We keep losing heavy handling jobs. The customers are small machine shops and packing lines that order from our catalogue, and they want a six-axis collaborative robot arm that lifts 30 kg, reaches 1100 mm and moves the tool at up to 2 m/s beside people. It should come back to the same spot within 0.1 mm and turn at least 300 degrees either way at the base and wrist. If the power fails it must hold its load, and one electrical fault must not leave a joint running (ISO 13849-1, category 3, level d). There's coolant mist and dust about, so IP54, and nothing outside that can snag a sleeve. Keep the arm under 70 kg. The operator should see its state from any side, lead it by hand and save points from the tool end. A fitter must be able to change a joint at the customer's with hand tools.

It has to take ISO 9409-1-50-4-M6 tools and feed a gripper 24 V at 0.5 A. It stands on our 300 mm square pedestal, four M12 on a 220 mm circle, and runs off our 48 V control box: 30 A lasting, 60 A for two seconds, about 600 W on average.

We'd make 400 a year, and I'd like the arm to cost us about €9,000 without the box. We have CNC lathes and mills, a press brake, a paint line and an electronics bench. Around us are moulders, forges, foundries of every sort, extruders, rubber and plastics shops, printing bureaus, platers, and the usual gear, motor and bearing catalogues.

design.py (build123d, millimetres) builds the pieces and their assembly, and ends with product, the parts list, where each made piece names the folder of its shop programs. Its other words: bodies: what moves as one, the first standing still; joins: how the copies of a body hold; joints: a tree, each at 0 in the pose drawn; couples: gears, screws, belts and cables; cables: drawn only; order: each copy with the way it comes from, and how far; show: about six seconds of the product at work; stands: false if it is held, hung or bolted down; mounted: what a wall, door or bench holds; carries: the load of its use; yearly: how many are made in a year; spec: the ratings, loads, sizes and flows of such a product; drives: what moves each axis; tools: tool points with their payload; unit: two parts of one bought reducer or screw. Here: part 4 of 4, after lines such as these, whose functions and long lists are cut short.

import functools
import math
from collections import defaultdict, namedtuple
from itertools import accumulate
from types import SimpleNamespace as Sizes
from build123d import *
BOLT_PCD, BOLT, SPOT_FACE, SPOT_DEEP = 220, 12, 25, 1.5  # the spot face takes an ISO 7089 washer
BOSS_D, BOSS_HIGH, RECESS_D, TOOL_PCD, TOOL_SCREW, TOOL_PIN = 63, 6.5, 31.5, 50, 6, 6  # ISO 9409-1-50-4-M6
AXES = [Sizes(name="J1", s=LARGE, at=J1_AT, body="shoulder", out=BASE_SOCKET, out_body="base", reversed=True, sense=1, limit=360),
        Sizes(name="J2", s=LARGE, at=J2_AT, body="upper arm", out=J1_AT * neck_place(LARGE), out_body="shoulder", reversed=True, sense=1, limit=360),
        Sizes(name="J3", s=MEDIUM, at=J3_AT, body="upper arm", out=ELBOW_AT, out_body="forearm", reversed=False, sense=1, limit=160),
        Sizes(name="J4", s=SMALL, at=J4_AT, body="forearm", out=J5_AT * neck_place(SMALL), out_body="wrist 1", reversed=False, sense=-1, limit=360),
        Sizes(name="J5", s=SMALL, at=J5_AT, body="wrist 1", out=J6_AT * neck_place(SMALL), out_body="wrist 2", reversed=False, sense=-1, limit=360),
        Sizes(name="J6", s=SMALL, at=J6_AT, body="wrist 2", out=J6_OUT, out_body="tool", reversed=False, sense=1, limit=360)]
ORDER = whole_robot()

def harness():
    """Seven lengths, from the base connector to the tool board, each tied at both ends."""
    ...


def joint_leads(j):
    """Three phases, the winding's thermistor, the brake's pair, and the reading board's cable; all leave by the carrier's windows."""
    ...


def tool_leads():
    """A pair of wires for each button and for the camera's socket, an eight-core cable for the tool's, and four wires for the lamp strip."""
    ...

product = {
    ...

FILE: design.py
    # Rails, all protective extra-low voltage from the control box, through the base connector; their common 0 V is the black wire and is never switched
    #   Drive supply, 48 V, 30 A lasting and 60 A for 2 s, fused, with the braking chopper on the arm's side of its contactors: the red wire, in and out of each drive board, to the bridges alone.
    #     The elbow's board has a 15 A fuse for the wrist's thinner wires. The controller holds the tool to 2 m/s, which keeps the axes' sum within the rail.
    #   Brake supply, 48 V, fused at 2 A, behind the safety relay: the brown wire, to the brake coils alone.
    #   Control supply, 48 V, fused at 2 A, on during a stop: the orange wire, to every board's converters. It and the brake supply lie at opposite ends of each plug.
    #   Earth: the base connector's earth contact is bonded to its shell, which is screwed to a bare seat on the base.
    #   12 V, 0.3 A on each drive board, clamped at 13 V. Each of the two channels makes its own 5 V, 0.2 A and 3.3 V, 0.15 A from it, for its processor, encoder and bus transceiver.
    #   24 V, 1 A on the tool board, for the tool's sockets and the lamp strip; from it 5 V and 3.3 V for its controller.
    # Each joint has two channels (ISO 13849-1 category 3): a controller and a monitor, which compare their readings over a serial link and report to the control box each by itself.
    #   Either stops the joint alone: the controller by its PWM and its brake switch, the monitor by the gate drivers' supply and a second brake switch in series.
    #   The monitor reads back the gate supply, the brake supply, the coil's low end and the controller's 3.3 V, so that a stuck switch or a bridged rail shows at the next stop.
    # Loads and inputs
    #   Motors (30, 22 and 9 A rated; 42, 33 and 18 A at peak torque): the three-phase bridge of the joint's drive board, by the yellow, green and blue wires. Both processors read the currents.
    #   Thermistors, one in each winding (grey pair) and one beside the transistors: the joint's controller, which lowers the current when either is hot.
    #   Brakes (48 V, 0.3 A at most): two low-side switches in series that stay off in a reset, with a 33 V clamp for quick closing, by the white pair.
    #   Encoders: a nonius chip over each code ring (20 bits with 64 pole pairs, 19 with 32), each with a supply and a BiSS line of its own in the grey eight-core cable:
    #     the motor's to the controller, the output's to the monitor.
    #   Buttons, tool sockets and lamp strip: the tool board, by the grey wires. All processors talk over the violet CAN FD pair, with counters and checksums; a missing message stops the arm.
    #   Stop button: at the control box, where two channels cut drive supply and brake supply. No motor can feed a brake coil, so the brakes close whatever the boards do; encoders and gripper stay on.
    #   Freeing a person: a hold-to-run switch at the control box gives back the brake supply alone, and the pendant opens one brake at a time against the shorted winding.
    "cables": [*harness(), *(cable for j in AXES for cable in joint_leads(j)), *tool_leads()],
    "order": ORDER,
    "show": [{"move": {"J2": 14, "J3": -8, "J4": -6, "J5": -90}, "seconds": 1.2},
             {"move": {"J2": -12, "J3": -22, "J4": -56, "J5": 0}, "seconds": 1.2},
             {"move": {"J1": 100, "J6": -180}, "seconds": 1.4},
             {"move": {"J2": 20, "J3": -20, "J4": -90, "J6": -370}, "seconds": 1.4},
             {"move": {"J1": 0, "J2": 0, "J3": 0, "J4": 0, "J5": 0, "J6": 0}, "seconds": 2.2}],
    "carries": [{"on": ["Tool plate-1"], "newtons": 300}],
    "stands": False,
    "mounted": ["Base-1"],
    "spec": {"grams": 58000,
             "volts": 48, "watts": 600, "ip": 54, "mates": [["Tool plate-1", f"PCD {TOOL_PCD}"], ["Base-1", f"PCD {BOLT_PCD}"]]},
}
